Hand-over after the visit to a firm that runs hire depots and pilot schools for aerial filming. It builds and mends its own aircraft, and crash repairs are its largest running cost. It wants 1,000 kits a year: a camera quadcopter frame complete with motors and speed controllers.

The firm adds its own propellers, legs and gimbal mounts (0.53 kg together), and its own battery, flight controller, gimbal and camera (1.4 kg together).

- Size: 600 mm between motors on the diagonal, for 330 mm propellers, with at least 75 mm between neighbouring tips. Camera gear rides at the nose.
- Take-off mass is 3.5 kg, and the craft must stand a 2 g pull-up.
- Without propellers and legs it must drop into the depots' case, 550 x 550 x 70 mm inside.
- Propellers bolt on with M3 screws on a 12 mm circle round a 4 mm pilot. The gimbal controller has M3 holes at 45 x 45 mm. Each leg bracket has four M3 holes at 21 x 13 mm.
- The battery is a six-cell pack, 22.2 V. Accessories need 5 V and 12 V, 3 A each.
- Rotor shake upsets the 40 g flight controller. In a hover it should feel less than half of what the frame feels.
- A depot must be able to change a broken arm or a dead motor with hand tools and no soldering.
- Flying is in dry weather, from -10 to 40 °C. The craft must show lights to the pilot below at dusk.

They will pay up to €450 a kit.

We would make it as we make our other light equipment. In house we have machining, sheet metal, routing, plastics moulding and printing. Castings, forgings, pressings, rubber, circuit boards, tube and coatings come from regular suppliers.

---

**What 3.5 kg asks of each corner**

In a hover each rotor lifts 3.5 × 9.81 / 4 = 8.6 N. The 2 g pull-up doubles that to 17.2 N, which is the load case for every piece from propeller to centre. The mass budget is 3.5 − 1.4 − 0.53 = 1.57 kg for everything we supply.

I put the front motors 442 mm apart and the rear ones 418 mm, with 419 mm along each side. The closest propeller tips are then 418 − 330 = 88 mm apart. The front arms start behind the middle and run forward at 61° from the cross axis. This leaves the nose free for camera gear.

**Main choices**

| Choice | Taken | Rejected, and why |
|---|---|---|
| Arms | 30 mm tube, 1.5 mm wall | A flat arm 30 x 6 mm in the same laminate bends 2.4 mm under 17.2 N at 251 mm; the tube bends about 0.1 mm |
| Stowage | Fixed arms | Folding arms add hinges and play, and the fixed frame already fits the case |
| Lower plate | The power circuit board itself | A laminate plate with a separate board adds a piece, its fixings and their mass |
| Speed controllers | One in each motor pod | At the centre, three motor leads run down each arm and the controllers lose the motor's air |
| Drive | Propeller straight on the motor | A geared motor adds wear parts to each corner |
| Tube material | Carbon laminate | Phenolic tubes cost far less, but ring at 48 and 87 Hz, and the rotors turn at 82 Hz in a hover |
| Plate material | Phenolic laminate | Carbon laminate is about ten times stiffer, but costs several times as much |

The price aim decides the last row. In the arms stiffness comes first, for the reason given in the check. Carbon also conducts, and battery leads run inside the arms, so rubber sleeves keep them off pillars and tube where they pass the pillars. The controller, which reaches into the tube, has its own shrink sleeve.

**Holding a tube without crushing it**

Two plates, 32 mm apart face to face, hold the inner end of each tube at two stations 35 mm apart. On a front arm the inner station takes 17.2 × 251 / 35 = 123 N and the outer one 140 N.

At each station the tube lies between two moulded saddles. A 6 mm hexagon pillar passes through saddles and tube, with an M4 screw at each end. The pillars stop the tube from sliding or turning. The saddles' hexagon holes stop the pillars from turning as the screws are tightened.

Each pillar is 31.85 mm long, so the screws squeeze the tube by 0.15 mm and then stop on metal. In carbon this grip is at most some 120 N at each station, and the pillars do the locating.

At the outer pillar the 7.1 mm holes cut the tube's second moment from 13,700 to about 9,400 mm⁴. The stress is 17.2 × 251 × 14.6 / 9,400 = 7 MPa, or some 20 MPa at the hole's edge.

**A pod that is motor mount, controller housing and lamp**

Two shells close round the tube's outer end. A 0.4 mm seam stays open, so the four sleeve screws squeeze the tube. A 4.9 mm peg in a 5 mm hole keeps the pod upright on its tube to about 0.2°; the pillars add a little play at the root. The sawn end stands 1 mm short of the pod's rib, so the peg alone sets the length.

The controller is 25 mm wide and reaches into the tube. That is why the bore is 27 mm. It lies in the air that the motor draws through the arm.

Three more screws pinch a 2 mm aluminium motor plate between the shells. It carries the thrust and draws heat from the motor. A light board and lens sit in the pod's belly.

**The motor**

I estimate 4,900 rpm and 0.17 N·m in a hover. At 2 g the torque doubles to 0.34 N·m, and the speed rises by √2 to 6,930 rpm.

- Torque: 0.027 N·m/A gives 0.27 N·m at 10 A lasting and 0.40 N·m at 15 A peak.
- Speed: 350 × 22.2 = 7,770 rpm unloaded. The 840 rpm in hand allows a drop of 2.4 V in winding, leads, controller and battery together; a part-used pack leaves less.
- Thrust path: cap, shaft collar, shaft, E-clip, shim, lower bearing, base. The press fit does not carry the thrust alone.

We buy wound stators, magnets and 684 bearings, and make the base, cap, ring and shaft. The rotor is 41.8 mm across and runs in a pod opening of 44.2 mm, which narrows to 43.4 mm at its highest edge.

**Quiet for the flight controller**

The controller deck stands on four hollow silicone dampers, each about 0.8 N/mm upright. With 50 g on them the deck rings at √(3,200 / 0.05) / 2π = 40 Hz, and at about 20 Hz sideways. Hover is 82 Hz, so the deck passes on 1 / ((82 / 40)² − 1), about a third.

**Pieces at 1,000 kits a year**

| Pieces | Material | Process and what it asks |
|---|---|---|
| Top plate, controller deck | Phenolic laminate, 2 mm | Routed; inside corners of 1.5 mm radius or more |
| Arm tubes | Carbon laminate | Bought as tube, sawn; all holes drilled in one jig, with the dust drawn off |
| Power plate, light boards | FR4 | Circuit boards |
| Pod shells, root clamps | PA6-GF30 | Injection moulded; 4,000 pods and 16,000 clamps repay the moulds; mostly 1° draft |
| Lenses; tube bushes; lead bushes | PC; TPE; silicone | Injection moulded |
| Dampers | Silicone | Compression moulded over a pin |
| Rubber pads | EPDM | Die cut |
| Lead sleeves | EPDM | Extruded, cut to length |
| Pillars | Stainless steel 303 | Hexagon bar, sawn, faced and tapped |
| Motor plates | Aluminium 5052-H32 | Laser cut, flat |
| Motor bases; bell caps | Aluminium 6061-T6; 7075-T6 | Turned, then milled |
| Flux rings | Mild steel S235 | Turned from tube, painted |
| Motor shafts | Stainless steel 420 | Turned, hardened, ground |

All four pods are alike. The front and rear tubes differ only in length, 252 and 170 mm.

**Leads, assembly and repair**

Each arm holds two power wires and a three-wire signal lead, with plugs at the power plate. The motor plugs into its controller inside the pod. Soft bushes guard the tube's mouth and the motor's lead hole. On each side of the pillars the leads run in a rubber sleeve, 45 mm long. It is slit, so that it slips over leads that already have their plugs, and is glued into the tube.

Each arm is built complete on the bench and lowered over its pillars. The upper saddles and the top plate follow.

To change an arm, take out the twelve top screws, with a 5.5 mm spanner on the four nose spacers, lift off the top plate and the arm's two upper saddles, pull two plugs and lift the arm away. To change a motor, take off its propeller, open seven pod screws and swap the motor together with its plate and plug.

**Check against the brief**

| Target | Verdict |
|---|---|
| 600 mm diagonal | Met: 600 mm |
| Tips 75 mm apart | Met: 88 mm at the closest pair |
| Nose free for camera gear | Met: no arm crosses it |
| 3.5 kg take-off with 1.4 kg carried | To be weighed: by volume our pieces and their leads come to about 1.48 + 0.06 = 1.54 kg; the power plate's copper and the converters may take them past 1.57 kg, and then plates or pods must be made lighter |
| 2 g pull-up | Tube stress is low: some 20 MPa at the hole's edge, against 300 MPa or more for carbon laminate; motor speed under load and the whole frame to be tested |
| Case 550 x 550 x 70 mm | Met by the frame as supplied: about 495 x 475 x 56 mm; not shown with gimbal mounts and the firm's other gear on it, whose sizes we have to ask for |
| Propeller, gimbal controller and leg patterns | Met: M3 on a 12 mm circle round the 4 mm shaft; M3 at 45 x 45 mm; 3.4 mm holes for M3 at 21 x 13 mm |
| 22.2 V battery | Plug suits it: 4 × 15 = 60 A at the motors' peak, against 120 A; heating of the power plate's copper to be tested |
| 5 V and 12 V at 3 A | Missed: three converters have to be chosen and laid out on the power plate, with their cooling, fuses and sockets |
| Less than half the shake at the flight controller | About a third by estimate; to be tested |
| Arm or motor change without soldering | Met, with the motor supplied on its plate and with its plug; missed for repeated repairs, which wear the sleeve screws' threads |
| -10 to 40 °C, dry | To be tested; the bearings have shields only |
| Lights at dusk | Missed for now: boards and lenses are fitted in all four pods, but the lamps have still to be chosen and drawn, and stay dark until the 12 V converter feeds them; brightness to be tested |
| €450 | Not costed, which must be done before release; phenolic plates, four like pods and the board used as a plate serve it, carbon tubes do not |

Weak spots that stay open:

- **Arm resonance.** In 7 GPa phenolic, with about 0.2 kg at the end, a front arm would ring near 48 Hz and a rear arm near 87 Hz, even on a rigid root. Hover is 82 Hz, so the rear arms could shake the camera. Carbon tubes of the same size raise both figures about threefold, at a higher price. On a rigid root the front arm rings at 48 × 3 = 144 Hz, above the 6,930 / 60 = 116 Hz of the 2 g pull-up. The real root is softer, and must be tested before the frame is released for filming.
- **Power plate nose.** It overhangs the front roots by about 155 mm. Untied it would ring at an estimated 35 Hz bare, lower with camera gear on it, and would bend in a hard landing. Its copper is live and unfused, so a crack could start a fire. Four aluminium spacers near the nose's edges therefore tie it to the top plate. A drop test must show that they suffice, and how the tied nose rings with camera gear on it is to be measured.
- **No main fuse.** A blown fuse would drop the craft, so the controllers watch for heat and stalling instead. They can't break a short in the power plate or the leads ahead of them, which could start a fire. A fuse at the battery that carries full throttle and blows only on a short has to be worked out before release.
- **Sleeve screws.** They form their own thread in the nylon, which wears with each repair, and a pod with stripped threads can work loose in flight. The three screws at the motor have metal inserts, which the motor plate keeps in place. At the sleeve the seam is open, and a screw would draw such an insert out towards it. Inserts that go in from below against a shoulder, and lugs to carry them, have to be worked out and tried.

**Grounded for want of 5 V, 12 V, lamps, a main fuse and lasting threads**

The model that follows has no converters, lamps, main fuse or sleeve inserts, and each lack holds up its release. The flight controller and the lights need the converters as much as the accessories do. All four add mass, so the frame must be weighed with them fitted.

design.py (build123d, millimetres) builds the pieces and their assembly, and ends with product, the parts list, where each made piece names the folder of its shop programs. Its other words: bodies: what moves as one, the first standing still; joins: how the copies of a body hold; joints: a tree, each at 0 in the pose drawn; flexible: thin and springy; cables: drawn only; order: each copy with the way it comes from, and how far; show: about six seconds of the product at work; in_place: wound, tied or threaded where it sits; carries: the load of its use; yearly: how many are made in a year; spec: the ratings, loads, sizes and flows of such a product; drives: what moves each axis; tools: tool points with their payload; balances: it walks, flies, swims or balances. Part 1 of 2:

FILE: design.py
"""600 mm camera quadcopter frame with motors and speed controllers, as it lies on the bench
propellers, legs, battery and flight controller are not fitted. The nose points to +y."""

import functools
import math

from build123d import *


# ---- Layout
DIAGONAL = 600
FRONT_HALF_TRACK, REAR_HALF_TRACK = 221, 209
HALF_BASE = math.sqrt(DIAGONAL**2 - (FRONT_HALF_TRACK + REAR_HALF_TRACK) ** 2) / 2
FRONT_ANGLE, REAR_ANGLE = 61, -25  # of the right arms, from +x
FRONT_REACH, REAR_REACH = 251, 169  # motor axis to the outer root screw
ROOT_PITCH = 35  # between the two root screws of an arm
AXIS_Z = 22  # centre line of the tubes; the frame rests on its pods
PLATE_T, PLATE_GAP = 2, 32
BOARD_TOP, TOP_UNDERSIDE = AXIS_Z - PLATE_GAP / 2, AXIS_Z + PLATE_GAP / 2
DRAFT = 1
M3_CLEAR, M4_CLEAR = 3.4, 4.3

# ---- Top plate. Outlines are corners (x, y, radius); those about the centre line list the right half.
NOSE = [(19, 146, 115), (58, 133.5, 36), (71, 84, 95), (57, 21, 22)]
TOP_OUTLINE = NOSE + [(115, -5, 2), (87, -66, 250), (72.5, -119, 3), (77, -125, 6), (82, -127, 2), (78, -161, 6),
                      (56, -161, 70), (22, -151, 70), (5, -150, 2), (3, -152, 3)]
WINDOW = [(31, 85, 30), (31.5, 4, 42), (68, -15, 4), (53, -56, 9), (15, -60, 200)]
EYE = [(6.5, 136, 6.5), (37.5, 124, 32), (38.5, 88, 5), (22, 88, 14), (14, 98, 12), (6.5, 101, 3)]
CROSS_Y, CROSS_ARM = -88, [(16, -1.8, 1.5), (16, 1.8, 1.5), (1.1, 1.1, 0.5)]
MAST_HOLE_Y, MAST_HOLE_D = -123.5, 19.5
ACCESS_HOLES, ACCESS_D = [(43.5, 32.5), (61.5, -3), (61.5, -59)], 7
CANOPY_HOLES, CANOPY_D = [(41.5, 135), (56, 118), (65, 76), (56.5, 35), (85, -65.5), (51.5, -91), (0, 104), (0, -143.5)], 2
NOSE_SPACERS, SPACER_AF, SPACER_THREAD = [(50, 105), (56, 60)], 5.5, 10  # tie the power plate's nose to this one; its copper keeps clear of them

# ---- Power plate
BOARD_OUTLINE = NOSE + [(116, -3, 2), (91, -58, 250), (75, -105, 10), (82, -127, 6), (78, -157, 4), (62, -157, 35),
                        (46, -150, 18), (21, -164.5, 72)]
BOARD_WINDOWS = [  # each on both sides
    [(5.5, 108.5, 3), (34, 108.5, 3), (30, 126, 6), (5.5, 126, 3)],
    [(6.5, -90, 3), (24, -90, 3), (24, -103, 3), (6.5, -110, 3)],
    [(80, -54, 3), (89, -54, 2), (83, -71, 3), (76, -68, 3)],
]
STRAP_WINDOW_Y, STRAP_WINDOW = -130, (21, 12, 4)
BOW_Y, BOW_R, BOW_ANGLE, BOW_SLOT_W = -154, 72, 45, 8  # the curved slot at the tail
GIMBAL_Y, GIMBAL_HOLE_D, CONTROLLER_PITCH = 79, 31, 45  # nuts on the 45 x 45 flight and gimbal controller pattern
BRASS_NUTS = [(sx * CONTROLLER_PITCH / 2, GIMBAL_Y + sy * CONTROLLER_PITCH / 2) for sx in (1, -1) for sy in (1, -1)]
BRASS_NUTS += [(62, 0), (-62, 0), (0, -142)]
BRASS_NUT_D, BRASS_NUT_H, BRASS_NUT_SHANK, BRASS_NUT_HOLE = 7, 2, 4.2, 4.4
LEG_HOLES, RETRACT_HOLE_AT, RETRACT_HOLE_D = [(34, 6.5), (34, -6.5), (55, 6.5), (55, -6.5)], (42.5, 7), 5
POWER_SOCKETS = [(38, 80, 270), (12, -78, 0), (-12, -78, 0), (-50, -74, 270)]  # x, y and turn, one for each arm
XT30, MR30, XT30_HOLE = (2, 5, 10.2, 5.2), (3, 3.5, 11.5, 5), 1.8  # poles, pitch, width and thickness of these keyed plugs
SOCKET_BASE, SOCKET_NOSE, SHROUD_L, CUP_D, CUP_L = 4, 6, 9, 2.2, 3  # of both
XH_PITCH, XH_OFFSET, XH_HOLE, PLUG_GRIP = 2.5, -0.5, 0.95, 0.06  # JST XH sockets; the body's middle lies beside the pins
SIGNAL_SOCKETS = [(21, -66), (7, -66), (-21, -66), (-7, -66)]  # one for each arm
CONTROLLER_SOCKET = (0, -37)
BATTERY_PLUG_AT, EC5_SIZE, EC5_PITCH = (-50, -95), (25, 20.4, 10), 10.2  # its back; the mouth opens to the left
BATTERY_EYES_X, BATTERY_EYE_D = -35, 3.6  # for the plug's 10 AWG leads
TIE_BACK, TIE_W, TIE_T, TIE_HEAD, TIE_SLOT = 7, 3.6, 1.2, (6.2, 6.4, 4.6), (5, 2.2)  # the cable tie round the plug
PAD_SIZE, PAD_T, PAD_R, PAD_SQUEEZE = (22, 12), 2, 2, 0.4  # rubber pads

# ---- Controller deck on its dampers
DECK_Y, DECK_LIFT = 2.5, 9
DECK_OUTLINE = [(9, 31, 3), (12, 38, 3), (30, 38, 7), (30, -38, 7), (12, -38, 3), (9, -31, 3)]
DECK_HOLE_D, DECK_SLOT, DECK_SLOT_AT = 13, (19, 5), (24.5, 12)
DECK_TIE_HOLES = [(27, -7), (27, -18)]
DAMPER_PITCH = (44, 60)
DAMPER_NECK_D, DAMPER_HEAD_D, DAMPER_HEAD_T, DAMPER_BORE = 6.5, 9, 1.5, 4
DAMPER_ROOM, DAMPER_BULGE_H, DAMPER_WALL = 6, 5, 0.8  # the thin bulge that gives

# ---- Arms. An arm's frame: x outward along the tube, the origin on the motor's axis.
TUBE_D, TUBE_WALL = 30, 1.5
STOP_X, END_PLAY = -45, 1  # the pod's rib, and the room that the sawn end keeps from it, so that the peg alone locates the tube
TUBE_END, TUBE_TAIL = STOP_X - END_PLAY, 12  # in the pod; past the inner root screw
PILLAR_AF, PILLAR_HOLE, PILLAR_FACE_D, PILLAR_THREAD, PILLAR_DRILLED = 6, 7.1, 5.9, 10, 13  # hexagon bar
CLAMP_L, CLAMP_W, CLAMP_H, CLAMP_R, CLAMP_KEY_AF = 18, 24, 6, 2, 6.2
HORN_POCKET, HORN_POCKET_X, HORN_POCKET_DEPTH = (2.8, 15, 0.8), 9.1, 1.8  # cores the clamp's horns from the back
CRADLE_EASE = 0.2  # on the radius: the tube bears on the cradle's floor, and has room to go oval without spreading it
ROOT_SQUEEZE = 0.15
PILLAR_L = PLATE_GAP - ROOT_SQUEEZE
BUSH_FLANGE, BUSH_L, BUSH_WALL, BUSH_GRIP, BUSH_BARB = 1.5, 5, 1.5, 0.4, 0.2
LEAD_SLEEVE_START, LEAD_SLEEVE_L = 7, 45  # from the tube's inner end, past both pillars
LEAD_SLEEVE_Y, LEAD_SLEEVE_H, LEAD_SLEEVE_WALL, LEAD_SLEEVE_SLIT = 4, 12, 0.8, 0.5  # its flat side clears the pillars

# ---- Pod. Each shell is drawn with its parting face on z = 0 and its back up.
POD_WALL, POD_SEAM = 3, 0.4  # the seam stays open, so that the screws squeeze the tube
BOWL = [  # x, half width, then height and fullness (2 is an ellipse) of the upper and the lower shell
    (-66, 13, (16.8, 1.8), (14, 2)),
    (-54, 15.2, (18.4, 1.75), (15.8, 2)),
    (-43, 17.5, (19.7, 1.85), (17.7, 2)),
    (-32, 20.2, (21, 2), (20, 2.1)),
    (-20, 23.6, (22, 2.1), (21.9, 2.2)),
    (-8, 25.3, (21.8, 2.2), (22.1, 2.2)),
    (2, 24.9, (20.6, 2.3), (20.2, 2.2)),
    (12, 22.2, (18, 2.3), (16.4, 2.1)),
    (19, 18.2, (15, 2.2), (12.8, 2)),
]
POD_TIP = 32
UPPER, LOWER = 2, 3  # columns of BOWL
SLEEVE_D, SLEEVE_END = 36, -84
STOP_T, STOP_BORE = 2.2, 27  # rib that covers the tube's cut end
PEG_X, PEG_D, PEG_H, PEG_HOLE = -64, 4.9, 2, 5  # in the lower shell: it keeps the motor upright and the pod on its tube
LUGS = [(x, y) for x in (-75, -51) for y in (-19, 19)]
LUG_D, UPPER_LUG_H, LOWER_LUG_H = 7.8, 7, 6
BOWL_SCREWS = [(-19.5, 19.5), (-19.5, -19.5), (26, 0)]
POD_SCREW_HOLE, WELL_D, SCREW_SEAT, BOSS_D = 2.9, 5, 4, 7.4
LUG_PILOT = 2.1  # the sleeve screws form their own thread in the lower lugs
INSERT_HOLE, INSERT_L, INSERT_HOLE_DEPTH = 3.5, 4, 5.5  # the standard hole for an M2.5 insert, whose 3.9 knurl melts into it
MOTOR_OPENING = 44.2  # for motors to 41.8
RIM_X, RIM_Z, RIM_R = 6, 9.7, 38  # lowest point and radius of the saddle that blunts the opening's rim to a land
POST_D, POST_PILOT, POST_PILOT_DEPTH, BOARD_SCREW_HOLE = 5.4, 1.85, 5.5, 2.6  # for 2.2 mm tapping screws
VENT, VENT_AT = (18, 2.5), (-8, 13.5)  # cooling air for controller and motor
MOTOR_PLATE = [(26, 7, 3), (14, 16.5, 12), (-3, 21.5, 30), (-24, 19, 1)]  # the half on +y
MOTOR_PLATE_HOLE, PLATE_EYE_D, EYE_POCKET_D = 10, 5.6, 6.1  # an eye for each bowl screw, let into the upper shell
LEAD_BUSH_D, LEAD_BUSH_FLANGE, LEAD_BUSH_BORE = 9.5, 0.8, 6.2

# ---- Speed controller and light
ESC_X, ESC_Z = -30, -1  # outboard end and middle of its body, which lies in the pod's throat and reaches into the tube
ESC_BODY, ESC_R, ESC_CAN_D, ESC_CAN_L, ESC_TONGUE = (40, 25, 7), 2, 8, 16, (4, 14, 1.6)
ESC_TOP, ESC_BOTTOM, TONGUE_Z = ESC_Z + ESC_BODY[2] / 2, ESC_Z - ESC_BODY[2] / 2, ESC_Z - 2
RIB_Y, RIB_T, RIB_START, RIB_PLAY = 5.6, 1.4, -44, 0.2  # two ribs in each shell hold it
LIGHT_X, LIGHT_DEPTH, LIGHT_SIZE, LIGHT_T, LIGHT_R = -10, 13.5, (30, 20), 1.6, 3
LIGHT_SCREWS = [(-11.5, 0), (11.5, 0)]
LIGHT_SOCKET_AT, PH_PITCH, PH_HOLE = (11.5, -6.2), 2, 0.75  # JST PH socket, on the board's back
PH_BODY, PH_BACK, PH_MOUTH, PH_PLUG_L = (7.6, 5.9, 4.8), 1.35, (5, 4.6, 3.4), 6.9
LENS_WINDOW, LENS_SEAT_D, LENS_SEAT_DEPTH = 14, 20, 17.5
LENS_COLLAR_D, LENS_H, LENS_WALL, LENS_DEPTH = 16, 7.3, 1.5, LIGHT_DEPTH + 0.3  # the collar's gate mark clears the posts at any turn

# ---- Motor, a 3510 outrunner of 350 rpm/V. Heights from its mounting face
MOTOR_D, MOTOR_H, STUB_H = 41.8, 26, 5.5
BASE_D, BASE_T, BASE_COLLAR_D, BASE_SEAT_D, BASE_H, BASE_BORE = 36, 4, 14, 12, 19.5, 7.6
BASE_VENT_D, BASE_VENT_R = 8, 12.5  # the leads leave by the vent on +y
NEAR_PAIR, FAR_PAIR, PAIR_ANGLE = 19, 25, 45  # standard 19 and 25 mm M3 pattern
SMALL_PAIR = 16  # the motor plate's far pair is slotted in to the standard 16 and 19 mm pattern of 28 mm motors
MOTOR_SCREWS = [(pair / 2 * math.cos(math.radians(PAIR_ANGLE + 90 * k)), pair / 2 * math.sin(math.radians(PAIR_ANGLE + 90 * k)))
                for k, pair in enumerate(2 * [NEAR_PAIR, FAR_PAIR])]
SHAFT_D, BEARING_D, BEARING_W, INNER_RING_D = 4, 9, 4, 5.6  # 684 ZZ
STATOR_D, STACK, STATOR_Z, TEETH, TOOTH_W, YOKE_D, COIL_END = 35, 10, 7.5, 12, 2.6, 18, 2.2
POLES, MAGNET_ARC, MAGNET_H, AIR_GAP = 14, 20, 11, 0.25
RING_BORE, RING_Z, CAP_Z = 38.4, 5.5, 21  # the flux ring runs from RING_Z up to the cap's shoulder; its wall keeps the iron under 1.7 T
GLUE_GAP = 0.04  # on diameter
SPIGOT_H, CAP_BORE, CAP_T, CAP_FLAT_D, CAP_BEVEL_Z, HUB_D = 3, 36.4, 2, 36, 22.5, 18
CAP_VENTS, CAP_VENT_W, CAP_VENT_INNER, CAP_VENT_Z, CAP_VENT_R = 12, 6.5, 17.5, 22, 1.5
COMB_H, COMB_NOTCH = 1.5, 6.8  # teeth on the spigot's end space the magnets
COLLAR_D, COLLAR_H, COLLAR_SEAT_D = 6, 1, 6.2  # the shaft's collar lies flush in the cap, and takes the thrust
PROPELLER_PITCH_D = 12  # standard propeller seat: M3 at 12 mm round the 4 mm pilot
SHAFT_PRESS, BEARING_PRESS, SHAFT_TAIL, EDGE_BREAK = 0.03, 0.01, 2, 0.3
SHIM_D, SHIM_T, CLIP_T, GROOVE_D, GROOVE_W = 6, 0.3, 0.6, 3.2, 0.7  # DIN 6799 3.2; the shim is picked to take up the end float
BELL_TURNS = [10, 55, 35, 20]

ON_BASE = (Align.CENTER, Align.CENTER, Align.MIN)
HANGING = (Align.CENTER, Align.CENTER, Align.MAX)
LEAN = math.tan(math.radians(DRAFT))

ARMS = [  # front right, rear right, rear left, front left
    Location((FRONT_HALF_TRACK, HALF_BASE, AXIS_Z), FRONT_ANGLE),
    Location((REAR_HALF_TRACK, -HALF_BASE, AXIS_Z), REAR_ANGLE),
    Location((-REAR_HALF_TRACK, -HALF_BASE, AXIS_Z), 180 - REAR_ANGLE),
    Location((-FRONT_HALF_TRACK, HALF_BASE, AXIS_Z), 180 - FRONT_ANGLE),
]
REACHES = [FRONT_REACH, REAR_REACH, REAR_REACH, FRONT_REACH]
ROOTS = [arm * Pos(-reach - k * ROOT_PITCH, 0, 0) for arm, reach in zip(ARMS, REACHES) for k in (0, 1)]
ROOT_HOLES = [(root.position.X, root.position.Y) for root in ROOTS]
DAMPERS = [(sx * DAMPER_PITCH[0] / 2, sy * DAMPER_PITCH[1] / 2) for sx in (1, -1) for sy in (1, -1)]
POWER_PLACES = [Location((x, y), turn) for x, y, turn in POWER_SOCKETS]
BATTERY_EYES = [(BATTERY_EYES_X, BATTERY_PLUG_AT[1] + side * EC5_PITCH / 2) for side in (1, -1)]  # plus, minus


# ---- Outlines
def both_sides(points):
    """The points and their mirror images about the centre line."""
    return points + [(-x, *rest) for x, *rest in points[::-1] if x]


def flipped(corners):
    return [(-x, y, r) for x, y, r in corners]


def rounded_outline(corners):
    """A face within the corners (x, y, radius)."""
    with BuildSketch(mode=Mode.PRIVATE) as sketch:
        with BuildLine():
            FilletPolyline([c[:2] for c in corners], radius=[c[2] for c in corners], close=True)
        make_face()
    return sketch.sketch


def turned(x, y, angle):
    a = math.radians(angle)
    return x * math.cos(a) - y * math.sin(a), x * math.sin(a) + y * math.cos(a)


def half_section(*points):
    """The face of a round piece's half section (radius, z), ready to revolve about z."""
    return Face(Wire.make_polygon([(r, 0, z) for r, z in points]))


# ---- Plates
def make_top_plate():
    cross = [(*turned(x, y, angle), r) for angle in (0, 90, 180, 270) for x, y, r in CROSS_ARM]
    with BuildPart() as plate:
        with BuildSketch():
            add(rounded_outline(both_sides(TOP_OUTLINE)))
            for corners in (both_sides(WINDOW), EYE, flipped(EYE)):
                add(rounded_outline(corners), mode=Mode.SUBTRACT)
            add(Pos(0, CROSS_Y) * rounded_outline(cross), mode=Mode.SUBTRACT)
        extrude(amount=PLATE_T)
        for places, d in (([(0, MAST_HOLE_Y)], MAST_HOLE_D), (both_sides(ACCESS_HOLES), ACCESS_D),
                          (both_sides(CANOPY_HOLES), CANOPY_D), (ROOT_HOLES, M4_CLEAR), (both_sides(NOSE_SPACERS), M3_CLEAR)):
            with Locations(*places):
                Hole(d / 2)
    return plate.part


def power_plate_face():
    """The routed outline of the power plate, with its windows."""
    with BuildSketch(mode=Mode.PRIVATE) as sketch:
        add(rounded_outline(both_sides(BOARD_OUTLINE)))
        for corners in BOARD_WINDOWS + [flipped(window) for window in BOARD_WINDOWS]:
            add(rounded_outline(corners), mode=Mode.SUBTRACT)
        with Locations((0, STRAP_WINDOW_Y)):
            RectangleRounded(*STRAP_WINDOW, mode=Mode.SUBTRACT)
        with Locations((0, GIMBAL_Y)):
            Circle(GIMBAL_HOLE_D / 2, mode=Mode.SUBTRACT)
        with Locations((BATTERY_PLUG_AT[0] - TIE_BACK, BATTERY_PLUG_AT[1])), GridLocations(0, EC5_SIZE[1] + TIE_SLOT[1], 1, 2):
            RectangleRounded(*TIE_SLOT, 0.6, mode=Mode.SUBTRACT)
        with BuildLine(mode=Mode.PRIVATE) as bow:
            CenterArc((0, BOW_Y + BOW_R), BOW_R, 270 - BOW_ANGLE / 2, BOW_ANGLE)
        SlotArc(bow.wire(), BOW_SLOT_W, mode=Mode.SUBTRACT)
    return sketch.sketch


POWER_PLATE_HOLES = [(ROOT_HOLES, M4_CLEAR), (BRASS_NUTS, BRASS_NUT_HOLE), (both_sides(LEG_HOLES + NOSE_SPACERS), M3_CLEAR),
                     (both_sides([RETRACT_HOLE_AT]), RETRACT_HOLE_D), ([(x, DECK_Y + y) for x, y in DAMPERS], DAMPER_NECK_D)]


def xh_pins(ways, x=0, y=0):
    return [(x + (k - (ways - 1) / 2) * XH_PITCH, y) for k in range(ways)]


def pole_places(series):
    poles, pitch, _, _ = series
    return GridLocations(pitch, 0, poles, 1)


def make_power_plate():
    with BuildPart() as plate:
        extrude(power_plate_face(), PLATE_T, dir=(0, 0, 1))
        for places, d in POWER_PLATE_HOLES:
            with Locations(*places):
                Hole(d / 2)
        with Locations(*BATTERY_EYES):
            Hole(BATTERY_EYE_D / 2)
        with Locations(*POWER_PLACES), pole_places(XT30):
            Hole(XT30_HOLE / 2)
        with Locations(*xh_pins(6, *CONTROLLER_SOCKET), *(pin for at in SIGNAL_SOCKETS for pin in xh_pins(3, *at))):
            Hole(XH_HOLE / 2)
    return plate.part


def make_controller_deck():
    with BuildPart() as deck:
        with BuildSketch():
            add(rounded_outline(both_sides(DECK_OUTLINE)))
            with Locations(*both_sides([DECK_SLOT_AT])):
                SlotOverall(*DECK_SLOT, rotation=90, mode=Mode.SUBTRACT)
        extrude(amount=PLATE_T)
        for places, d in (([(0, 0)], DECK_HOLE_D), (DAMPERS, DAMPER_NECK_D), (both_sides(DECK_TIE_HOLES), CANOPY_D)):
            with Locations(*places):
                Hole(d / 2)
    return deck.part


def make_motor_plate():
    """Aluminium, so that it also draws heat from the motor's base."""
    with BuildPart() as plate:
        with BuildSketch():
            add(rounded_outline(MOTOR_PLATE + [(x, -y, r) for x, y, r in MOTOR_PLATE[::-1]]))
            with Locations(*BOWL_SCREWS):
                Circle(PLATE_EYE_D / 2)
        extrude(amount=PLATE_T)
        Hole(MOTOR_PLATE_HOLE / 2)
        with Locations(*BOWL_SCREWS):
            Hole(POD_SCREW_HOLE / 2)
        with PolarLocations(BASE_VENT_R, 4):
            Hole(BASE_VENT_D / 2)
        with PolarLocations(NEAR_PAIR / 2, 2, PAIR_ANGLE):
            Hole(M3_CLEAR / 2)
        with BuildSketch():
            with PolarLocations((FAR_PAIR + SMALL_PAIR) / 4, 2, PAIR_ANGLE + 90):
                SlotCenterToCenter((FAR_PAIR - SMALL_PAIR) / 2, M3_CLEAR)
        extrude(amount=PLATE_T, mode=Mode.SUBTRACT)
    return plate.part


def make_rubber_pad():
    """Self-adhesive. Five cover the battery's solder joints under the power plate, and one presses on each speed controller."""
    with BuildPart() as pad:
        with BuildSketch():
            RectangleRounded(*PAD_SIZE, PAD_R)
        extrude(amount=PAD_T)
    return pad.part


def bulged_rod(wall, length):
    """The damper's bore and room, grown by the wall."""
    rod, half = DAMPER_BORE / 2 + wall, DAMPER_BULGE_H / 2
    with BuildPart(mode=Mode.PRIVATE) as bulged:
        with BuildSketch(Plane.XZ):
            with BuildLine():
                ThreePointArc((rod, -half), (DAMPER_ROOM / 2 + wall, 0), (rod, half))
                Polyline((rod, half), (rod, length / 2), (0, length / 2), (0, -length / 2), (rod, -length / 2), (rod, -half))
            make_face()
        revolve(axis=Axis.Z)
    return bulged.part


DAMPER_L = DECK_LIFT + 2 * (PLATE_T + DAMPER_HEAD_T)


def make_damper():
    """Silicone of 30 Shore A: 0.8 N/mm upright and 0.2 sideways. On four, the deck with a 40 g controller rings at about
    40 and 20 Hz, well under the rotors' 82 Hz in a hover."""
    stem, hollow = bulged_rod(DAMPER_WALL, DECK_LIFT), bulged_rod(0, DAMPER_L)
    with BuildPart() as damper:
        with Locations(*((0, 0, side * (DECK_LIFT + PLATE_T) / 2) for side in (1, -1))):
            Cylinder(DAMPER_HEAD_D / 2, PLATE_T + 2 * DAMPER_HEAD_T)
            fillet(damper.edges().filter_by(GeomType.CIRCLE), 0.8)
            Cylinder(DAMPER_HEAD_D, PLATE_T, mode=Mode.SUBTRACT)
            Cylinder(DAMPER_NECK_D / 2, PLATE_T)
        add(stem)
        add(hollow, mode=Mode.SUBTRACT)
    return damper.part


# ---- Arm and its root
def tube_length(reach):
    return TUBE_END + reach + ROOT_PITCH + TUBE_TAIL


def tube_holes(reach):
    """(x, diameter): two for the pillars and one for the pod's peg, all drilled in one jig."""
    return [(TUBE_TAIL, PILLAR_HOLE), (TUBE_TAIL + ROOT_PITCH, PILLAR_HOLE), (tube_length(reach) + PEG_X - TUBE_END, PEG_HOLE)]


def arm_tube(reach):
    with BuildPart() as tube:
        with BuildSketch(Plane.YZ):
            Circle(TUBE_D / 2)
            Circle(TUBE_D / 2 - TUBE_WALL, mode=Mode.SUBTRACT)
        extrude(amount=tube_length(reach))
        for x, d in tube_holes(reach):
            with Locations((x, 0)):
                Hole(d / 2)
    return tube.part


def make_front_tube():
    return arm_tube(FRONT_REACH)


def make_rear_tube():
    return arm_tube(REAR_REACH)


def clamp_key():
    """The hexagonal hole that keeps the pillar from turning."""
    with BuildPart(mode=Mode.PRIVATE) as key:
        with BuildSketch():
            RegularPolygon(CLAMP_KEY_AF / 2, 6, major_radius=False)
        extrude(amount=CLAMP_H)
    return key.part


def make_root_clamp():
    """Half a clamp: its back bears on a main plate, its cradle, which runs along y, on the tube."""
    key = clamp_key()
    with BuildPart() as clamp:
        with BuildSketch():
            RectangleRounded(CLAMP_W, CLAMP_L, CLAMP_R)
        extrude(amount=CLAMP_H, taper=DRAFT)
        with Locations((0, 0, PLATE_GAP / 2 + CRADLE_EASE)):
            Cylinder(TUBE_D / 2 + CRADLE_EASE, 2 * CLAMP_L, rotation=(90, 0, 0), mode=Mode.SUBTRACT)
        add(key, mode=Mode.SUBTRACT)
        with BuildSketch():
            with GridLocations(2 * HORN_POCKET_X, 0, 2, 1):
                RectangleRounded(*HORN_POCKET)
        extrude(amount=HORN_POCKET_DEPTH, taper=DRAFT, mode=Mode.SUBTRACT)
    return clamp.part


def make_pillar():
    """Pins the tube between its clamp halves, and limits how far the screws squeeze it."""
    with BuildPart() as pillar:
        with BuildSketch():
            RegularPolygon(PILLAR_AF / 2, 6, major_radius=False)
        extrude(amount=PILLAR_L / 2, both=True)
        rim, end = PILLAR_FACE_D / 2, PILLAR_L / 2
        revolve(half_section((0, -end), (rim, -end), (rim + 1, 1 - end), (rim + 1, end - 1), (rim, end), (0, end)), Axis.Z, mode=Mode.INTERSECT)
        point = PILLAR_DRILLED + 0.6
        for face in (Plane.XY.offset(-PILLAR_L / 2), Plane((0, 0, PILLAR_L / 2), z_dir=(0, 0, -1))):
            tapped = half_section((0, 0), (2, 0), (2, PILLAR_THREAD), (1.65, PILLAR_THREAD), (1.65, PILLAR_DRILLED), (0, point))
            revolve(face * tapped, Axis.Z, mode=Mode.SUBTRACT)
    return pillar.part


def make_tube_bush():
    """Keeps the leads off the cut edge of the tube. Its flange lies on z = 0."""
    seat = TUBE_D / 2 - TUBE_WALL + BUSH_GRIP / 2
    bore, top = seat - BUSH_WALL, BUSH_FLANGE + BUSH_L
    with BuildPart() as bush:
        revolve(half_section((bore, 0), (TUBE_D / 2, 0), (TUBE_D / 2, BUSH_FLANGE), (seat, BUSH_FLANGE), (seat, top - 2),
                             (seat + BUSH_BARB, top - 1.7), (seat - 0.6, top), (bore - top * LEAN, top)), Axis.Z)
        fillet(bush.edges().group_by(Axis.Z)[0].sort_by(SortBy.RADIUS)[0], 0.8)
    return bush.part


def lead_room(wall):
    """The section between the pillars and the tube's bore in which the leads run, less a wall."""
    rim, near, half = (TUBE_D - GLUE_GAP) / 2 - TUBE_WALL - wall, LEAD_SLEEVE_Y + wall, LEAD_SLEEVE_H / 2 - wall
    far = math.sqrt(rim**2 - half**2)
    with BuildSketch(mode=Mode.PRIVATE) as room:
        with BuildLine():
            ThreePointArc((far, -half), (rim, 0), (far, half))
            Polyline((far, half), (near, half), (near, -half), (far, -half))
        make_face()
    return room.sketch


def make_lead_sleeve():
    """Keeps the leads off the pillars and the carbon, which conducts. Its slit lets it slip over leads that have their plugs."""
    outside, inside = lead_room(0), lead_room(LEAD_SLEEVE_WALL)
    with BuildPart() as sleeve:
        with BuildSketch():
            add(outside)
            add(inside, mode=Mode.SUBTRACT)
            with Locations((2 * LEAD_SLEEVE_Y, LEAD_SLEEVE_H / 2)):
                Rectangle(LEAD_SLEEVE_SLIT, 2.5 * LEAD_SLEEVE_WALL, mode=Mode.SUBTRACT)
        extrude(amount=LEAD_SLEEVE_L)
    return sleeve.part


# ---- Pod
def smooth_rows(rows, count=26):
    """Rows at even steps, on curves that pass through the given ones and never overshoot them."""
    steps = [math.hypot(b[0] - a[0], max(abs(b[1] - a[1]), abs(b[2] - a[2]))) for a, b in zip(rows, rows[1:])]
    rates = [[(v - u) / h for u, v in zip(a, b)] for a, b, h in zip(rows, rows[1:], steps)]
    slopes = [rates[0], *([2 * p * q / (p + q) if p * q > 0 else 0 for p, q in zip(a, b)] for a, b in zip(rates, rates[1:])), rates[-1]]
    out = []
    for i in range(count):
        s, k = i * sum(steps) / (count - 1), 0
        while k < len(steps) - 1 and s > steps[k]:
            s, k = s - steps[k], k + 1
        t, h = s / steps[k], steps[k]
        out.append([(1 + 2 * t) * (1 - t) ** 2 * a + t * (1 - t) ** 2 * h * p + t * t * (3 - 2 * t) * b + t * t * (t - 1) * h * q
                    for a, b, p, q in zip(rows[k], rows[k + 1], slopes[k], slopes[k + 1])])
    return out


def bowl_section(x, half, high, fullness, foot):
    """An arch across the arm, which stands on z = foot and leans in by the draft."""
    rise, lean = high - foot, 2 * LEAN * (high - foot)
    points = []
    for k in range(13):
        c, s = math.cos(k * math.pi / 12), abs(math.sin(k * math.pi / 12)) if 0 < k < 12 else 0
        r = (abs(c) ** fullness + s**fullness) ** (-1 / fullness)
        points.append(Vector(x, (half - lean * r * s) * r * c, foot + rise * r * s))
    ways = [Vector(0, -lean, way * rise) * (math.pi / 12) for way in (1, -1)]
    arch = Edge.make_spline(points, ways, parameters=list(range(13)), scale=False)
    return Wire([arch, Edge.make_line(points[-1], points[0])])


@functools.cache
def bowl(shell, inset=0, first=0):
    """The egg of one shell, from its row `first` to the tip. With an inset it is a room, and reaches past the parting."""
    given = [(row[0], row[1], *row[shell]) for row in BOWL]
    rows = []
    for k, (x, half, high, fullness) in enumerate(given):
        a, b = given[max(k - 1, 0)], given[min(k + 1, len(given) - 1)]
        in_y, in_z = (inset * math.hypot(1, (b[i] - a[i]) / (b[0] - a[0])) for i in (1, 2))
        rows.append((x, half - in_y, high - in_z, fullness))
    x, half, high, fullness = rows[-1]
    for share in (0.8, 0.6, 0.4, 0.2, 0.08):  # the tip closes as a blunt ogive
        rows.append((x + (POD_TIP - inset - x) * (1 - share**2.6), half * share, high * share, fullness))
    return Solid.make_loft([bowl_section(*row, -0.5 * bool(inset)) for row in smooth_rows(rows[first:])])


def drafted_pin(d, z, top):
    """A round pocket's pin, from its floor at z widening up to top."""
    return Solid.make_cone(d / 2, d / 2 + (top - z) * LEAN, top - z, Plane.XY.offset(z))


def bowl_bosses(shell, z):
    """The three bosses that pinch the motor plate, each run out into the wall."""
    with BuildPart(mode=Mode.PRIVATE) as bosses:
        with BuildSketch(Plane.XY.offset(z)):
            for x, y in BOWL_SCREWS:
                with Locations(Location((x, y), math.degrees(math.atan2(y, x / 3)))):
                    SlotCenterPoint((BOSS_D, 0), (0, 0), BOSS_D)
        extrude(amount=AXIS_Z, taper=-DRAFT)
        add(bowl(shell, POD_WALL / 2), mode=Mode.INTERSECT)
    return bosses.part


def tube_seat(start=SLEEVE_END - 1):
    return Solid.make_cylinder(TUBE_D / 2, STOP_X + STOP_T - start, Plane.YZ.offset(start))


def shell_blank(shell, lug_h):
    """What both shells share: sleeve, bowl, lugs and the tube's stop."""
    with BuildPart(mode=Mode.PRIVATE) as stop:
        with BuildSketch(Plane.XZ):
            Polygon((STOP_X + TUBE_D / 2 * LEAN, 0), (STOP_X + STOP_T, 0), (STOP_X + STOP_T + TUBE_D * LEAN, TUBE_D),
                    (STOP_X - TUBE_D / 2 * LEAN, TUBE_D), align=None)
        extrude(amount=TUBE_D, both=True)
        add(bowl(shell, POD_WALL / 2), mode=Mode.INTERSECT)
        add(Solid.make_cylinder(STOP_BORE / 2, -SLEEVE_END, Plane.YZ.offset(SLEEVE_END)), mode=Mode.SUBTRACT)
    with BuildPart(mode=Mode.PRIVATE) as blank:
        with BuildSketch(Plane.XZ):
            Polygon((SLEEVE_END, 0), (STOP_X + 10, 0), (STOP_X + 10, TUBE_D), (SLEEVE_END + TUBE_D * LEAN, TUBE_D), align=None)
        extrude(amount=TUBE_D, both=True)
        Cylinder(SLEEVE_D / 2, -3 * SLEEVE_END, rotation=(0, 90, 0), mode=Mode.INTERSECT)
        with Locations(*LUGS):
            Cone(LUG_D / 2, LUG_D / 2 - lug_h * LEAN, lug_h, align=ON_BASE)
        add(bowl(shell))
        add(bowl(shell, POD_WALL, 2), mode=Mode.SUBTRACT)
        add(tube_seat(), mode=Mode.SUBTRACT)
        add(stop.part)
    return blank.part


def controller_ribs(shell, z, start, end):
    """Two ribs along the arm, from their edges at z to the wall."""
    with BuildPart(mode=Mode.PRIVATE) as ribs:
        with BuildSketch(Plane.XY.offset(z)):
            with Locations((start, RIB_Y), (start, -RIB_Y)):
                Rectangle(end - start, RIB_T, align=(Align.MIN, Align.CENTER))
        extrude(amount=AXIS_Z, taper=-DRAFT * 0.6)
        add(bowl(shell, POD_WALL / 2), mode=Mode.INTERSECT)
    return ribs.part


def motor_opening():
    top = AXIS_Z + 3
    return Solid.make_cone(MOTOR_OPENING / 2, MOTOR_OPENING / 2 - top * LEAN, top)


def rim_saddle():
    """Across the arm. Without it the opening would meet the bowl's flanks in a feather edge."""
    return Solid.make_cylinder(RIM_R, 2 * MOTOR_OPENING, Plane((RIM_X, MOTOR_OPENING, RIM_Z + RIM_R), x_dir=(0, 0, 1), z_dir=(0, -1, 0)))


def eye_pockets():
    """Room in the upper shell's wall for the motor plate's eyes."""
    return [Pos(x, y) * Solid.make_cone(EYE_POCKET_D / 2, EYE_POCKET_D / 2 - PLATE_T * LEAN, PLATE_T) for x, y in BOWL_SCREWS]


def screw_wells():
    """Counterbores and holes of the upper shell's seven screws."""
    well = drafted_pin(WELL_D, SCREW_SEAT, AXIS_Z) + Solid.make_cylinder(POD_SCREW_HOLE / 2, AXIS_Z)
    return [Pos(x, y) * well for x, y in LUGS + BOWL_SCREWS]


def make_upper_shell():
    blank, bosses, wells = shell_blank(UPPER, UPPER_LUG_H), bowl_bosses(UPPER, PLATE_T), screw_wells()
    ribs = controller_ribs(UPPER, ESC_TOP + PAD_T - PAD_SQUEEZE, RIB_START, ESC_X)
    with BuildPart() as shell:
        add(blank)
        add(ribs)
        add(eye_pockets(), mode=Mode.SUBTRACT)
        add(bosses)
        add(motor_opening(), mode=Mode.SUBTRACT)
        add(rim_saddle(), mode=Mode.SUBTRACT)
        add(wells, mode=Mode.SUBTRACT)
        split(bisect_by=Plane.XY.offset(POD_SEAM), keep=Keep.TOP)
    return shell.part


def lower_shell_openings():
    """Pilot holes, lens window and vents, all open to the outside."""
    with BuildPart(mode=Mode.PRIVATE) as openings:
        with Locations(*LUGS):
            Cylinder(LUG_PILOT / 2, LOWER_LUG_H + 1, align=ON_BASE)
        add(Pos(LIGHT_X, 0) * drafted_pin(LENS_WINDOW, LENS_SEAT_DEPTH, AXIS_Z + 1))
        with BuildSketch(Plane.XY.offset(LIGHT_DEPTH)):
            with Locations(VENT_AT, (VENT_AT[0], -VENT_AT[1])):
                SlotOverall(*VENT)
        extrude(amount=AXIS_Z - LIGHT_DEPTH, taper=-2 * DRAFT)
    return openings.part


def make_lower_shell():
    posts = [(LIGHT_X + x, y, LIGHT_DEPTH) for x, y in LIGHT_SCREWS]
    # The ribs end in lips between the controller's body and its socket, which locate it both ways and take the plug's push.
    lips = controller_ribs(LOWER, RIB_PLAY - TONGUE_Z, ESC_X + RIB_PLAY, ESC_X + ESC_TONGUE[0] - RIB_PLAY)
    ribs = controller_ribs(LOWER, -ESC_BOTTOM, RIB_START, ESC_X + 1)
    with BuildPart() as peg:
        add(drafted_pin(PEG_D - 2 * PEG_H * LEAN, TUBE_D / 2 - PEG_H, TUBE_D / 2 + 1))
        chamfer(peg.edges().group_by(Axis.Z)[0], 0.5)
    with BuildPart() as inside:
        for x, y, z in posts:
            add(Pos(x, y) * drafted_pin(POST_D, z, AXIS_Z))
        add(Pos(LIGHT_X, 0) * drafted_pin(LENS_SEAT_D, LENS_SEAT_DEPTH, AXIS_Z))
        add(bowl(LOWER, POD_WALL / 2), mode=Mode.INTERSECT)
    blank, bosses, openings = shell_blank(LOWER, LOWER_LUG_H), bowl_bosses(LOWER, 0), lower_shell_openings()
    with BuildPart() as shell:
        add(blank)
        add(bosses)
        add(inside.part)
        add([ribs, lips])
        add(Pos(PEG_X, 0) * peg.part)
        add(openings, mode=Mode.SUBTRACT)
        with Locations(*BOWL_SCREWS):
            Cylinder(INSERT_HOLE / 2, INSERT_HOLE_DEPTH, align=ON_BASE, mode=Mode.SUBTRACT)
        with Locations(*posts):
            Cylinder(POST_PILOT / 2, POST_PILOT_DEPTH, align=ON_BASE, mode=Mode.SUBTRACT)
    return shell.part


def lens_hollow():
    """The room for the lamps, open on z = 0."""
    collar, plug = LENS_COLLAR_D / 2 - LENS_WALL, LENS_WINDOW / 2 - LENS_WALL
    step, top = LENS_SEAT_DEPTH - LENS_DEPTH - LENS_WALL, LENS_H - LENS_WALL
    return half_section((0, 0), (collar, 0), (collar - step * LEAN, step), (plug, step), (plug - (top - step) * LEAN, top), (0, top))


def make_lens():
    """A stepped cap, glued on its shoulder, clear of the light board."""
    collar, plug, shoulder = LENS_COLLAR_D / 2, LENS_WINDOW / 2 - 0.15, LENS_SEAT_DEPTH - LENS_DEPTH
    with BuildPart() as lens:
        revolve(half_section((0, 0), (collar, 0), (collar - shoulder * LEAN, shoulder), (plug, shoulder),
                             (plug - (LENS_H - shoulder) * LEAN, LENS_H), (0, LENS_H)), Axis.Z)
        fillet(lens.edges().group_by(Axis.Z)[-1], 1)
        revolve(lens_hollow(), Axis.Z, mode=Mode.SUBTRACT)
    return lens.part


def make_light_board():
    with BuildPart() as board:
        with BuildSketch():
            RectangleRounded(*LIGHT_SIZE, LIGHT_R)
        extrude(amount=LIGHT_T)
        with Locations(*LIGHT_SCREWS):
            Hole(BOARD_SCREW_HOLE / 2)
        with Locations(LIGHT_SOCKET_AT), GridLocations(0, PH_PITCH, 1, 2):
            Hole(PH_HOLE / 2)
    return board.part


# ---- Motor
def make_motor_base():
    """Flange and bearing tube; the bearings stop on shoulders, the stator on the collar."""
    seat, bore, c = (BEARING_D - BEARING_PRESS) / 2, BASE_BORE / 2, EDGE_BREAK
    with BuildPart() as base:
        revolve(half_section((seat + c, 0), (BASE_D / 2 - c, 0), (BASE_D / 2, c), (BASE_D / 2, BASE_T), (BASE_COLLAR_D / 2, BASE_T),
                             (BASE_COLLAR_D / 2, STATOR_Z), (BASE_SEAT_D / 2, STATOR_Z), (BASE_SEAT_D / 2, BASE_H - c),
                             (BASE_SEAT_D / 2 - c, BASE_H), (seat + c, BASE_H), (seat, BASE_H - c), (seat, BASE_H - BEARING_W),
                             (bore, BASE_H - BEARING_W), (bore, BEARING_W), (seat, BEARING_W), (seat, c)), Axis.Z)
        with PolarLocations(BASE_VENT_R, 4):
            Hole(BASE_VENT_D / 2)
        with Locations(*MOTOR_SCREWS):
            Hole(3 / 2)  # M3
    return base.part


def make_bell_cap():
    """The rotor's lid: propeller seat on top, vents in its bevel, a spigot for the flux ring with a notch for each magnet."""
    spigot, foot, ceiling = (RING_BORE - GLUE_GAP) / 2, CAP_Z - SPIGOT_H - COMB_H, MOTOR_H - CAP_T
    bore, seat = (SHAFT_D - SHAFT_PRESS) / 2, MOTOR_H - COLLAR_H
    with BuildPart() as cap:
        revolve(half_section((bore, seat - EDGE_BREAK), (bore + EDGE_BREAK, seat), (COLLAR_SEAT_D / 2, seat), (COLLAR_SEAT_D / 2, MOTOR_H),
                             (CAP_FLAT_D / 2, MOTOR_H), (MOTOR_D / 2, CAP_BEVEL_Z),
                             (MOTOR_D / 2, CAP_Z), (spigot, CAP_Z), (spigot, foot + EDGE_BREAK), (spigot - EDGE_BREAK, foot),
                             (CAP_BORE / 2, foot), (CAP_BORE / 2, ceiling), (HUB_D / 2, ceiling), (HUB_D / 2, CAP_Z),
                             (INNER_RING_D / 2, CAP_Z), (INNER_RING_D / 2, BASE_H), (bore, BASE_H)), Axis.Z)
        with BuildSketch(Plane.XY.offset(foot)):
            with PolarLocations(CAP_BORE / 2, POLES):
                Rectangle(4, COMB_NOTCH)
        extrude(amount=COMB_H, mode=Mode.SUBTRACT)
        with BuildSketch(Plane.XY.offset(CAP_VENT_Z)):
            with PolarLocations(CAP_VENT_INNER, CAP_VENTS):
                RectangleRounded(2 * CAP_VENT_W, CAP_VENT_W, CAP_VENT_R, align=(Align.MIN, Align.CENTER))
        extrude(amount=MOTOR_H, mode=Mode.SUBTRACT)
        with PolarLocations(PROPELLER_PITCH_D / 2, 4):
            Hole(3 / 2)  # M3
    return cap.part


def make_flux_ring():
    with BuildPart() as ring:
        with Locations((0, 0, RING_Z)):
            Cylinder(MOTOR_D / 2, CAP_Z - RING_Z, align=ON_BASE)
        Hole(RING_BORE / 2)
        chamfer(ring.edges().group_by(Axis.Z)[-1].sort_by(SortBy.RADIUS)[0], EDGE_BREAK)  # lead-in for the cap
    return ring.part


def make_motor_shaft():
    with BuildPart() as shaft:
        with Locations((0, 0, -SHAFT_TAIL)):
            Cylinder(SHAFT_D / 2, SHAFT_TAIL + MOTOR_H + STUB_H, align=ON_BASE)
        chamfer(shaft.edges().filter_by(GeomType.CIRCLE), EDGE_BREAK)
        with Locations((0, 0, MOTOR_H)):
            Cylinder(COLLAR_D / 2, COLLAR_H, align=HANGING)
        low = -SHIM_T - CLIP_T
        revolve(half_section((GROOVE_D / 2, low), (SHAFT_D, low), (SHAFT_D, low + GROOVE_W), (GROOVE_D / 2, low + GROOVE_W)),
                Axis.Z, mode=Mode.SUBTRACT)
    return shaft.part


def make_stator_core():
    """The stack of laminations, with twelve T-shaped teeth."""
    with BuildPart() as core:
        with BuildSketch(Plane.XY.offset(STATOR_Z)):
            Circle(STATOR_D / 2)
            Circle(STATOR_D / 2 - 1.2, mode=Mode.SUBTRACT)
            with PolarLocations(STATOR_D / 2, TEETH, 180 / TEETH):
                Rectangle(4, 1.8, mode=Mode.SUBTRACT)
            with PolarLocations(0, TEETH):
                Rectangle(STATOR_D / 2 - 0.6, TOOTH_W, align=(Align.MIN, Align.CENTER))
            Circle(YOKE_D / 2)
            Circle((BASE_SEAT_D + GLUE_GAP) / 2, mode=Mode.SUBTRACT)
        extrude(amount=STACK)
    return core.part


def make_stator_winding():
    """A coil on each tooth, linked under the yoke."""
    inner, outer = YOKE_D / 2 + 0.2, STATOR_D / 2 - 1.8
    with BuildPart() as coil:
        with BuildSketch(Plane.XY.offset(STATOR_Z - COIL_END)):
            Polygon((inner, -2.2), (outer, -3.7), (outer, 3.7), (inner, 2.2), align=None)
        extrude(amount=STACK + 2 * COIL_END)
        chamfer([e for e in coil.edges() if abs(e.tangent_at(0).X) > 0.5], 1)
        with Locations((inner, 0, STATOR_Z)):
            Box(STATOR_D, TOOTH_W, STACK, align=ON_BASE, mode=Mode.SUBTRACT)
    with BuildPart() as winding:
        with Locations((0, 0, STATOR_Z - COIL_END + 0.4)):
            Cylinder(inner + 0.8, 1.4, align=ON_BASE)
        Hole(BASE_COLLAR_D / 2 + 1)
        with PolarLocations(0, TEETH):
            add(coil.part)
    return winding.part


def make_magnet():
    low, inner, outer = CAP_Z - SPIGOT_H - MAGNET_H, STATOR_D / 2 + AIR_GAP, (RING_BORE - GLUE_GAP) / 2
    with BuildPart() as magnet:
        revolve(half_section((inner, low), (outer, low), (outer, low + MAGNET_H), (inner, low + MAGNET_H)), Axis.Z, MAGNET_ARC)
    return magnet.part


def make_lead_bush():
    """Lines the hole in base and motor plate that the three leads pass through. The coils lie over its flange."""
    seat, top = (BASE_VENT_D + BUSH_GRIP) / 2, LEAD_BUSH_FLANGE + BASE_T + PLATE_T
    with BuildPart() as bush:
        revolve(half_section((LEAD_BUSH_BORE / 2, 0), (LEAD_BUSH_D / 2, 0), (LEAD_BUSH_D / 2, LEAD_BUSH_FLANGE), (seat, LEAD_BUSH_FLANGE),
                             (seat - BASE_T * LEAN, top - PLATE_T), (seat - 0.4, top), (LEAD_BUSH_BORE / 2 - top * LEAN, top)), Axis.Z)
    return bush.part


# ---- Standard parts
def plain_ring(outside, bore, height, align=ON_BASE):
    with BuildPart() as ring:
        Cylinder(outside / 2, height, align=align)
        Hole(bore / 2)
    return ring.part


def make_bearing_outer():
    """The outer ring with its shields, which lie a little below its faces."""
    with BuildPart() as ring:
        add(plain_ring(BEARING_D, INNER_RING_D + 0.2, BEARING_W))
        with Locations((0, 0, 0), (0, 0, BEARING_W)):
            Cylinder(BASE_BORE / 2, 0.6, mode=Mode.SUBTRACT)
    return ring.part


def make_e_clip():
    with BuildPart() as clip:
        with BuildSketch():
            Circle(7 / 2)
            Circle(GROOVE_D / 2, mode=Mode.SUBTRACT)
            Polygon((0, 1.35), (0, -1.35), (4, -1.9), (4, 1.9), align=None, mode=Mode.SUBTRACT)
        extrude(amount=CLIP_T)
    return clip.part


def screw_shank(d, length):
    tip = 0.12 * d
    return half_section((0, 0), (0, -length), (d / 2 - tip, -length), (d / 2, tip - length), (d / 2, 0))


def cap_screw(d, length, head_d, key):
    """ISO 4762."""
    with BuildPart() as screw:
        Cylinder(head_d / 2, d, align=ON_BASE)
        chamfer(screw.edges().group_by(Axis.Z)[-1], d / 10)
        revolve(screw_shank(d, length), Axis.Z)
        with BuildSketch(Plane.XY.offset(d)):
            RegularPolygon(key / 2, 6, major_radius=False)
        extrude(amount=-d / 2, mode=Mode.SUBTRACT)
    return screw.part


def dome_screw(d, length, head_d, head_h, key=None):
    """ISO 7380 with a hexagon socket, or a pan-head tapping screw with a cross recess."""
    with BuildPart() as screw:
        with BuildSketch(Plane.XZ):
            with BuildLine():
                rim, crown = (head_d / 2, head_h * (0.15 if key else 0.55)), (head_d * 0.24, head_h)
                Polyline(crown, (0, head_h), (0, 0), (head_d / 2, 0), rim)
                RadiusArc(crown, rim, head_d * 0.6)
            make_face()
        revolve(axis=Axis.Z)
        revolve(screw_shank(d, length), Axis.Z)
        with BuildSketch(Plane.XY.offset(head_h)):
            if key:
                RegularPolygon(key / 2, 6, major_radius=False)
            else:
                Rectangle(d, 0.5)
                Rectangle(0.5, d)
        extrude(amount=-0.6 * head_h, mode=Mode.SUBTRACT)
    return screw.part


def make_brass_nut():
    with BuildPart() as nut:
        Cylinder(BRASS_NUT_D / 2, BRASS_NUT_H, align=ON_BASE)
        chamfer(nut.edges().group_by(Axis.Z)[-1], 0.5)
        Cylinder(BRASS_NUT_SHANK / 2, PLATE_T - 0.2, align=HANGING)
        Hole(3 / 2)  # M3
    return nut.part


def make_nose_spacer():
    with BuildPart() as spacer:
        with BuildSketch():
            RegularPolygon(SPACER_AF / 2, 6, major_radius=False)
        extrude(amount=PLATE_GAP)
        Cylinder(3 / 2, SPACER_THREAD, align=ON_BASE, mode=Mode.SUBTRACT)  # M3
        with Locations((0, 0, PLATE_GAP)):
            Cylinder(3 / 2, SPACER_THREAD, align=HANGING, mode=Mode.SUBTRACT)  # M3
    return spacer.part


def xh_socket(ways):
    """JST XH top-entry socket, keyed by a slot in one wall. Its pins lie on y = 0."""
    length = (ways - 1) * XH_PITCH + 4.9
    with BuildPart() as socket:
        with Locations((0, XH_OFFSET, 0)):
            Box(length, 5.75, 7, align=ON_BASE)
        with Locations((0, XH_OFFSET, 2)):
            Box(length - 1.5, 4.2, 5, align=ON_BASE, mode=Mode.SUBTRACT)
        with Locations((0, XH_OFFSET + 2.5, 3)):
            Box(XH_PITCH, 2, 4, align=ON_BASE, mode=Mode.SUBTRACT)
        with Locations(*xh_pins(ways)):
            Box(0.64, 0.64, 3.4, align=HANGING)
    return socket.part


def make_signal_plug():
    with BuildPart() as plug:
        with Locations((0, XH_OFFSET, 0)):
            Box(2 * XH_PITCH + 3.2, 4.2 + PLUG_GRIP, 7.5, align=ON_BASE)
        with Locations((0, XH_OFFSET + 2.4, 1.5)):
            Box(XH_PITCH - 0.2, 0.8, 4, align=ON_BASE)
    return plug.part


def make_light_socket():
    """JST PH side-entry socket: its pins lie on x = 0, its mouth opens to -x."""
    with BuildPart() as socket:
        with Locations((PH_BACK, 0, 0)):
            Box(*PH_BODY, align=(Align.MAX, Align.CENTER, Align.MIN))
        with Locations((PH_BACK - PH_BODY[0], 0, PH_BODY[2] / 2)):
            Box(*PH_MOUTH, align=(Align.MIN, Align.CENTER, Align.CENTER), mode=Mode.SUBTRACT)
        with GridLocations(0, PH_PITCH, 1, 2):
            Box(0.5, 0.5, 3.4, align=HANGING)
    return socket.part


PH_PLUG_END = PH_BACK - PH_BODY[0] + PH_MOUTH[0] - PH_PLUG_L


def make_light_plug():
    with BuildPart() as plug:
        with Locations((PH_PLUG_END, 0, PH_BODY[2] / 2)):
            Box(PH_PLUG_L, PH_MOUTH[1], PH_MOUTH[2] + PLUG_GRIP, align=(Align.MIN, Align.CENTER, Align.CENTER))
    return plug.part


def keyed_outline(width, thickness):
    """A plug's section: the two corners beside its first pole are cut off."""
    x, y, key = width / 2, thickness / 2, thickness / 4
    return Face(Wire.make_polygon([(x, -y), (x, y), (key - x, y), (-x, y - key), (-x, key - y), (key - x, -y)]))


def keyed_socket(series, tail_d, tail_l):
    """The half with sunk contacts, which may be live. Its back lies on z = 0, its solder tails below."""
    _, _, width, thickness = series
    with BuildPart() as socket:
        extrude(keyed_outline(width, thickness), SOCKET_BASE, dir=(0, 0, 1))
        extrude(keyed_outline(width - 1.2, thickness - 1.2), SOCKET_BASE + SOCKET_NOSE, dir=(0, 0, 1))
        with pole_places(series):
            Cylinder(tail_d / 2, tail_l, align=HANGING)
    return socket.part


def keyed_plug(series):
    """The shrouded half, where it sits on its socket, with a solder cup for each wire."""
    _, _, width, thickness = series
    with BuildPart() as plug:
        extrude(Pos(0, 0, SOCKET_BASE) * keyed_outline(width, thickness), SHROUD_L, dir=(0, 0, 1))
        extrude(keyed_outline(width - 1.2 - PLUG_GRIP, thickness - 1.2 - PLUG_GRIP), SOCKET_BASE + SOCKET_NOSE, dir=(0, 0, 1), mode=Mode.SUBTRACT)
        with Locations((0, 0, SOCKET_BASE + SHROUD_L)), pole_places(series):
            Cylinder(CUP_D / 2, CUP_L, align=ON_BASE)
    return plug.part

def make_battery_plug():
    """EC5 plug: its back lies on x = 0, its mouth with two 5 mm pins opens to -x. The square pole is plus."""
    length, width, height = EC5_SIZE
    with BuildPart() as plug:
        with BuildSketch(Plane.YZ):
            with Locations((0, height / 2)):
                RectangleRounded(width, height, 2)
        extrude(amount=-length)
        with BuildSketch(Plane.YZ.offset(-length)):
            with Locations((-EC5_PITCH / 2, height / 2)):
                Circle(height / 2 - 0.8)
            with Locations((EC5_PITCH / 2, height / 2)):
                RectangleRounded(height - 1.6, height - 1.6, 1.5)
            with Locations((0, height / 2)), GridLocations(EC5_PITCH, 0, 2, 1):
                Circle(5 / 2, mode=Mode.SUBTRACT)
        extrude(amount=12, mode=Mode.SUBTRACT)
    return plug.part


def make_cable_tie():
    """Drawn closed round the battery plug and the power plate, whose top is z = 0."""
    _, width, height = EC5_SIZE
    with BuildPart() as tie:
        with BuildSketch(Plane.YZ):
            with Locations((0, (height - PLATE_T) / 2)):
                RectangleRounded(width + 2 * TIE_T, height + PLATE_T + 2 * TIE_T, TIE_T)
                Rectangle(width, height + PLATE_T, mode=Mode.SUBTRACT)
        extrude(amount=TIE_W / 2, both=True)
        with Locations((0, 0, height)):
            Box(*TIE_HEAD, align=ON_BASE)
    return tie.part


def make_speed_controller():
    """Board and heat spreader in their sleeve, two capacitors at the battery's end, and the tongue with the three phase pads."""
    length, width, height = ESC_BODY
    with BuildPart() as controller:
        with BuildSketch(Plane.YZ):
            RectangleRounded(width, height, ESC_R)
        extrude(amount=-length)
        with BuildSketch(Plane.YZ.offset(-length)):
            with GridLocations(ESC_CAN_D + 0.4, 0, 2, 1):
                Circle(ESC_CAN_D / 2)
        extrude(amount=-ESC_CAN_L)
        with Locations((0, 0, TONGUE_Z - ESC_Z)):
            Box(*ESC_TONGUE, align=(Align.MIN, Align.CENTER, Align.MIN))
    return controller.part


# ---- Leads
BATTERY_WIRE_D, POWER_WIRE_D, PHASE_WIRE_D, SIGNAL_WIRE_D = 5.2, 2.6, 1.6, 1.2  # 10, 16, 18 and 26 AWG, thin-walled
LANE = 7.5  # the leads pass the pillars this far from the tube's centre line
PLUG_TOP, CUP_TOP = BOARD_TOP + 9.5, SOCKET_BASE + SHROUD_L + CUP_L
ARCH_R = 10
POWER_ARCH = [turned(ARCH_R, 0, angle) for angle in (90, 60, 30, 10, 0)]  # a lead comes down on its plug in a quarter circle
POWER_RUNS = [  # (plus, minus) of each arm, from the tube's mouth to that arch
    ([(62, -56, 20), (52, -55, 26), (43, -46, 31), (33, -37, 33), (21, -26, 33), (11, -12, 32), (5, 7, 30), (3, 33, 28), (5, 52, 27), (12, 67, 28),
      (20, 75, 30.5)],
     [(75, -65, 18), (64, -69, 18), (52, -63, 22), (42, -51, 27), (31, -40, 30), (19, -28, 31), (8.5, -13.5, 30), (2, 7, 28), (0, 33, 26),
      (2, 54, 26), (9, 71, 28), (19, 80, 30.5)]),
    ([(10.5, -105, 22), (12, -96, 29)], [(3.5, -117, 18), (4, -106, 21), (7.5, -97, 28.5)]),
    ([(-3.5, -117, 18), (-4, -106, 21), (-7.5, -97, 28.5)], [(-10.5, -105, 22), (-12, -96, 29)]),
    ([(-76.5, -68, 22), (-69, -75, 30)], [(-69, -56, 21), (-69, -64, 27), (-66, -69.5, 30.5)]),
]
PHASE_RUN = [(-3, -1, -4.6), (5, -3, -5), (13, -2, -5.3), (17, 4, -5.3), (14, 10.5, -5.3), (8, BASE_VENT_R, -5.3), (4.5, BASE_VENT_R, -5),
             (1.4, BASE_VENT_R, -3.3), (0, BASE_VENT_R, 0)]  # long enough to plug the motor in while it lies beside the pod
SIGNAL_RUNS = [  # each arm's three-wire lead; its spare length lies in loops over the deck
    [(66, -55, 26), (60.5, -57.5, 26.5), (55.5, -54, 28), (55.5, -47, 29), (64, -32, 32), (72, -12, 32), (66, 3, 31), (52, 4, 29), (43, -4, 28), (32, -11, 28),
     (26, -21, 28), (22, -34, 28), (20, -48, 27), (21, -60, 25)],
    [(7, -106, 29), (6, -95, 34.5), (13, -79, 35.5), (20, -60, 33), (18, -50.5, 32), (10.5, -49.5, 31), (7, -56, 28.5), (7, -62, 25)],
    [(-2, -119, 26), (-1, -106, 27), (-1, -80, 29), (-4, -49, 29), (-2, -32, 26), (-2, -7, 23), (-3, 17, 21), (0, 34, 20), (2, 51, 20),
     (0, 57, 20), (-4.5, 59, 20), (-9, 57, 20), (-11, 51, 20), (-9, 29, 20), (-9, 11, 20), (-12, -9, 20), (-14, -22, 20), (-13, -40, 22), (-18, -52, 25), (-21, -61, 24)],
    [(-77, -63, 29), (-72, -64, 33), (-64, -60, 34), (-60, -49, 32), (-65, -32, 32), (-71, -12, 32), (-62, 8, 30), (-50, 30, 26), (-46, 58, 23), (-39, 74, 22),
     (-25, 77, 22), (-7, 76, 22), (12, 72, 22), (33, 63, 23), (45, 44, 24), (40, 20, 24), (29, -9, 24), (19, -28, 24), (8, -39, 24),
     (-3, -49, 24), (-7, -60, 24)],
]


def heading(points):
    """Each point of a run with its direction."""
    points = [Vector(p) for p in points]
    legs = [b - a for a, b in zip(points, points[1:])]
    ways = [legs[0], *(a / a.length**2 + b / b.length**2 for a, b in zip(legs, legs[1:])), legs[-1]]
    return [(point, way.normalized()) for point, way in zip(points, ways)]


def wire(d, colour, points):
    return {"d": d, "finish": f"{colour} rubber", "through": [["frame", list(p), list(way)] for p, way in heading(points)]}


def on_arm(k, points):
    return [(ARMS[k] * Pos(p)).position for p in points]
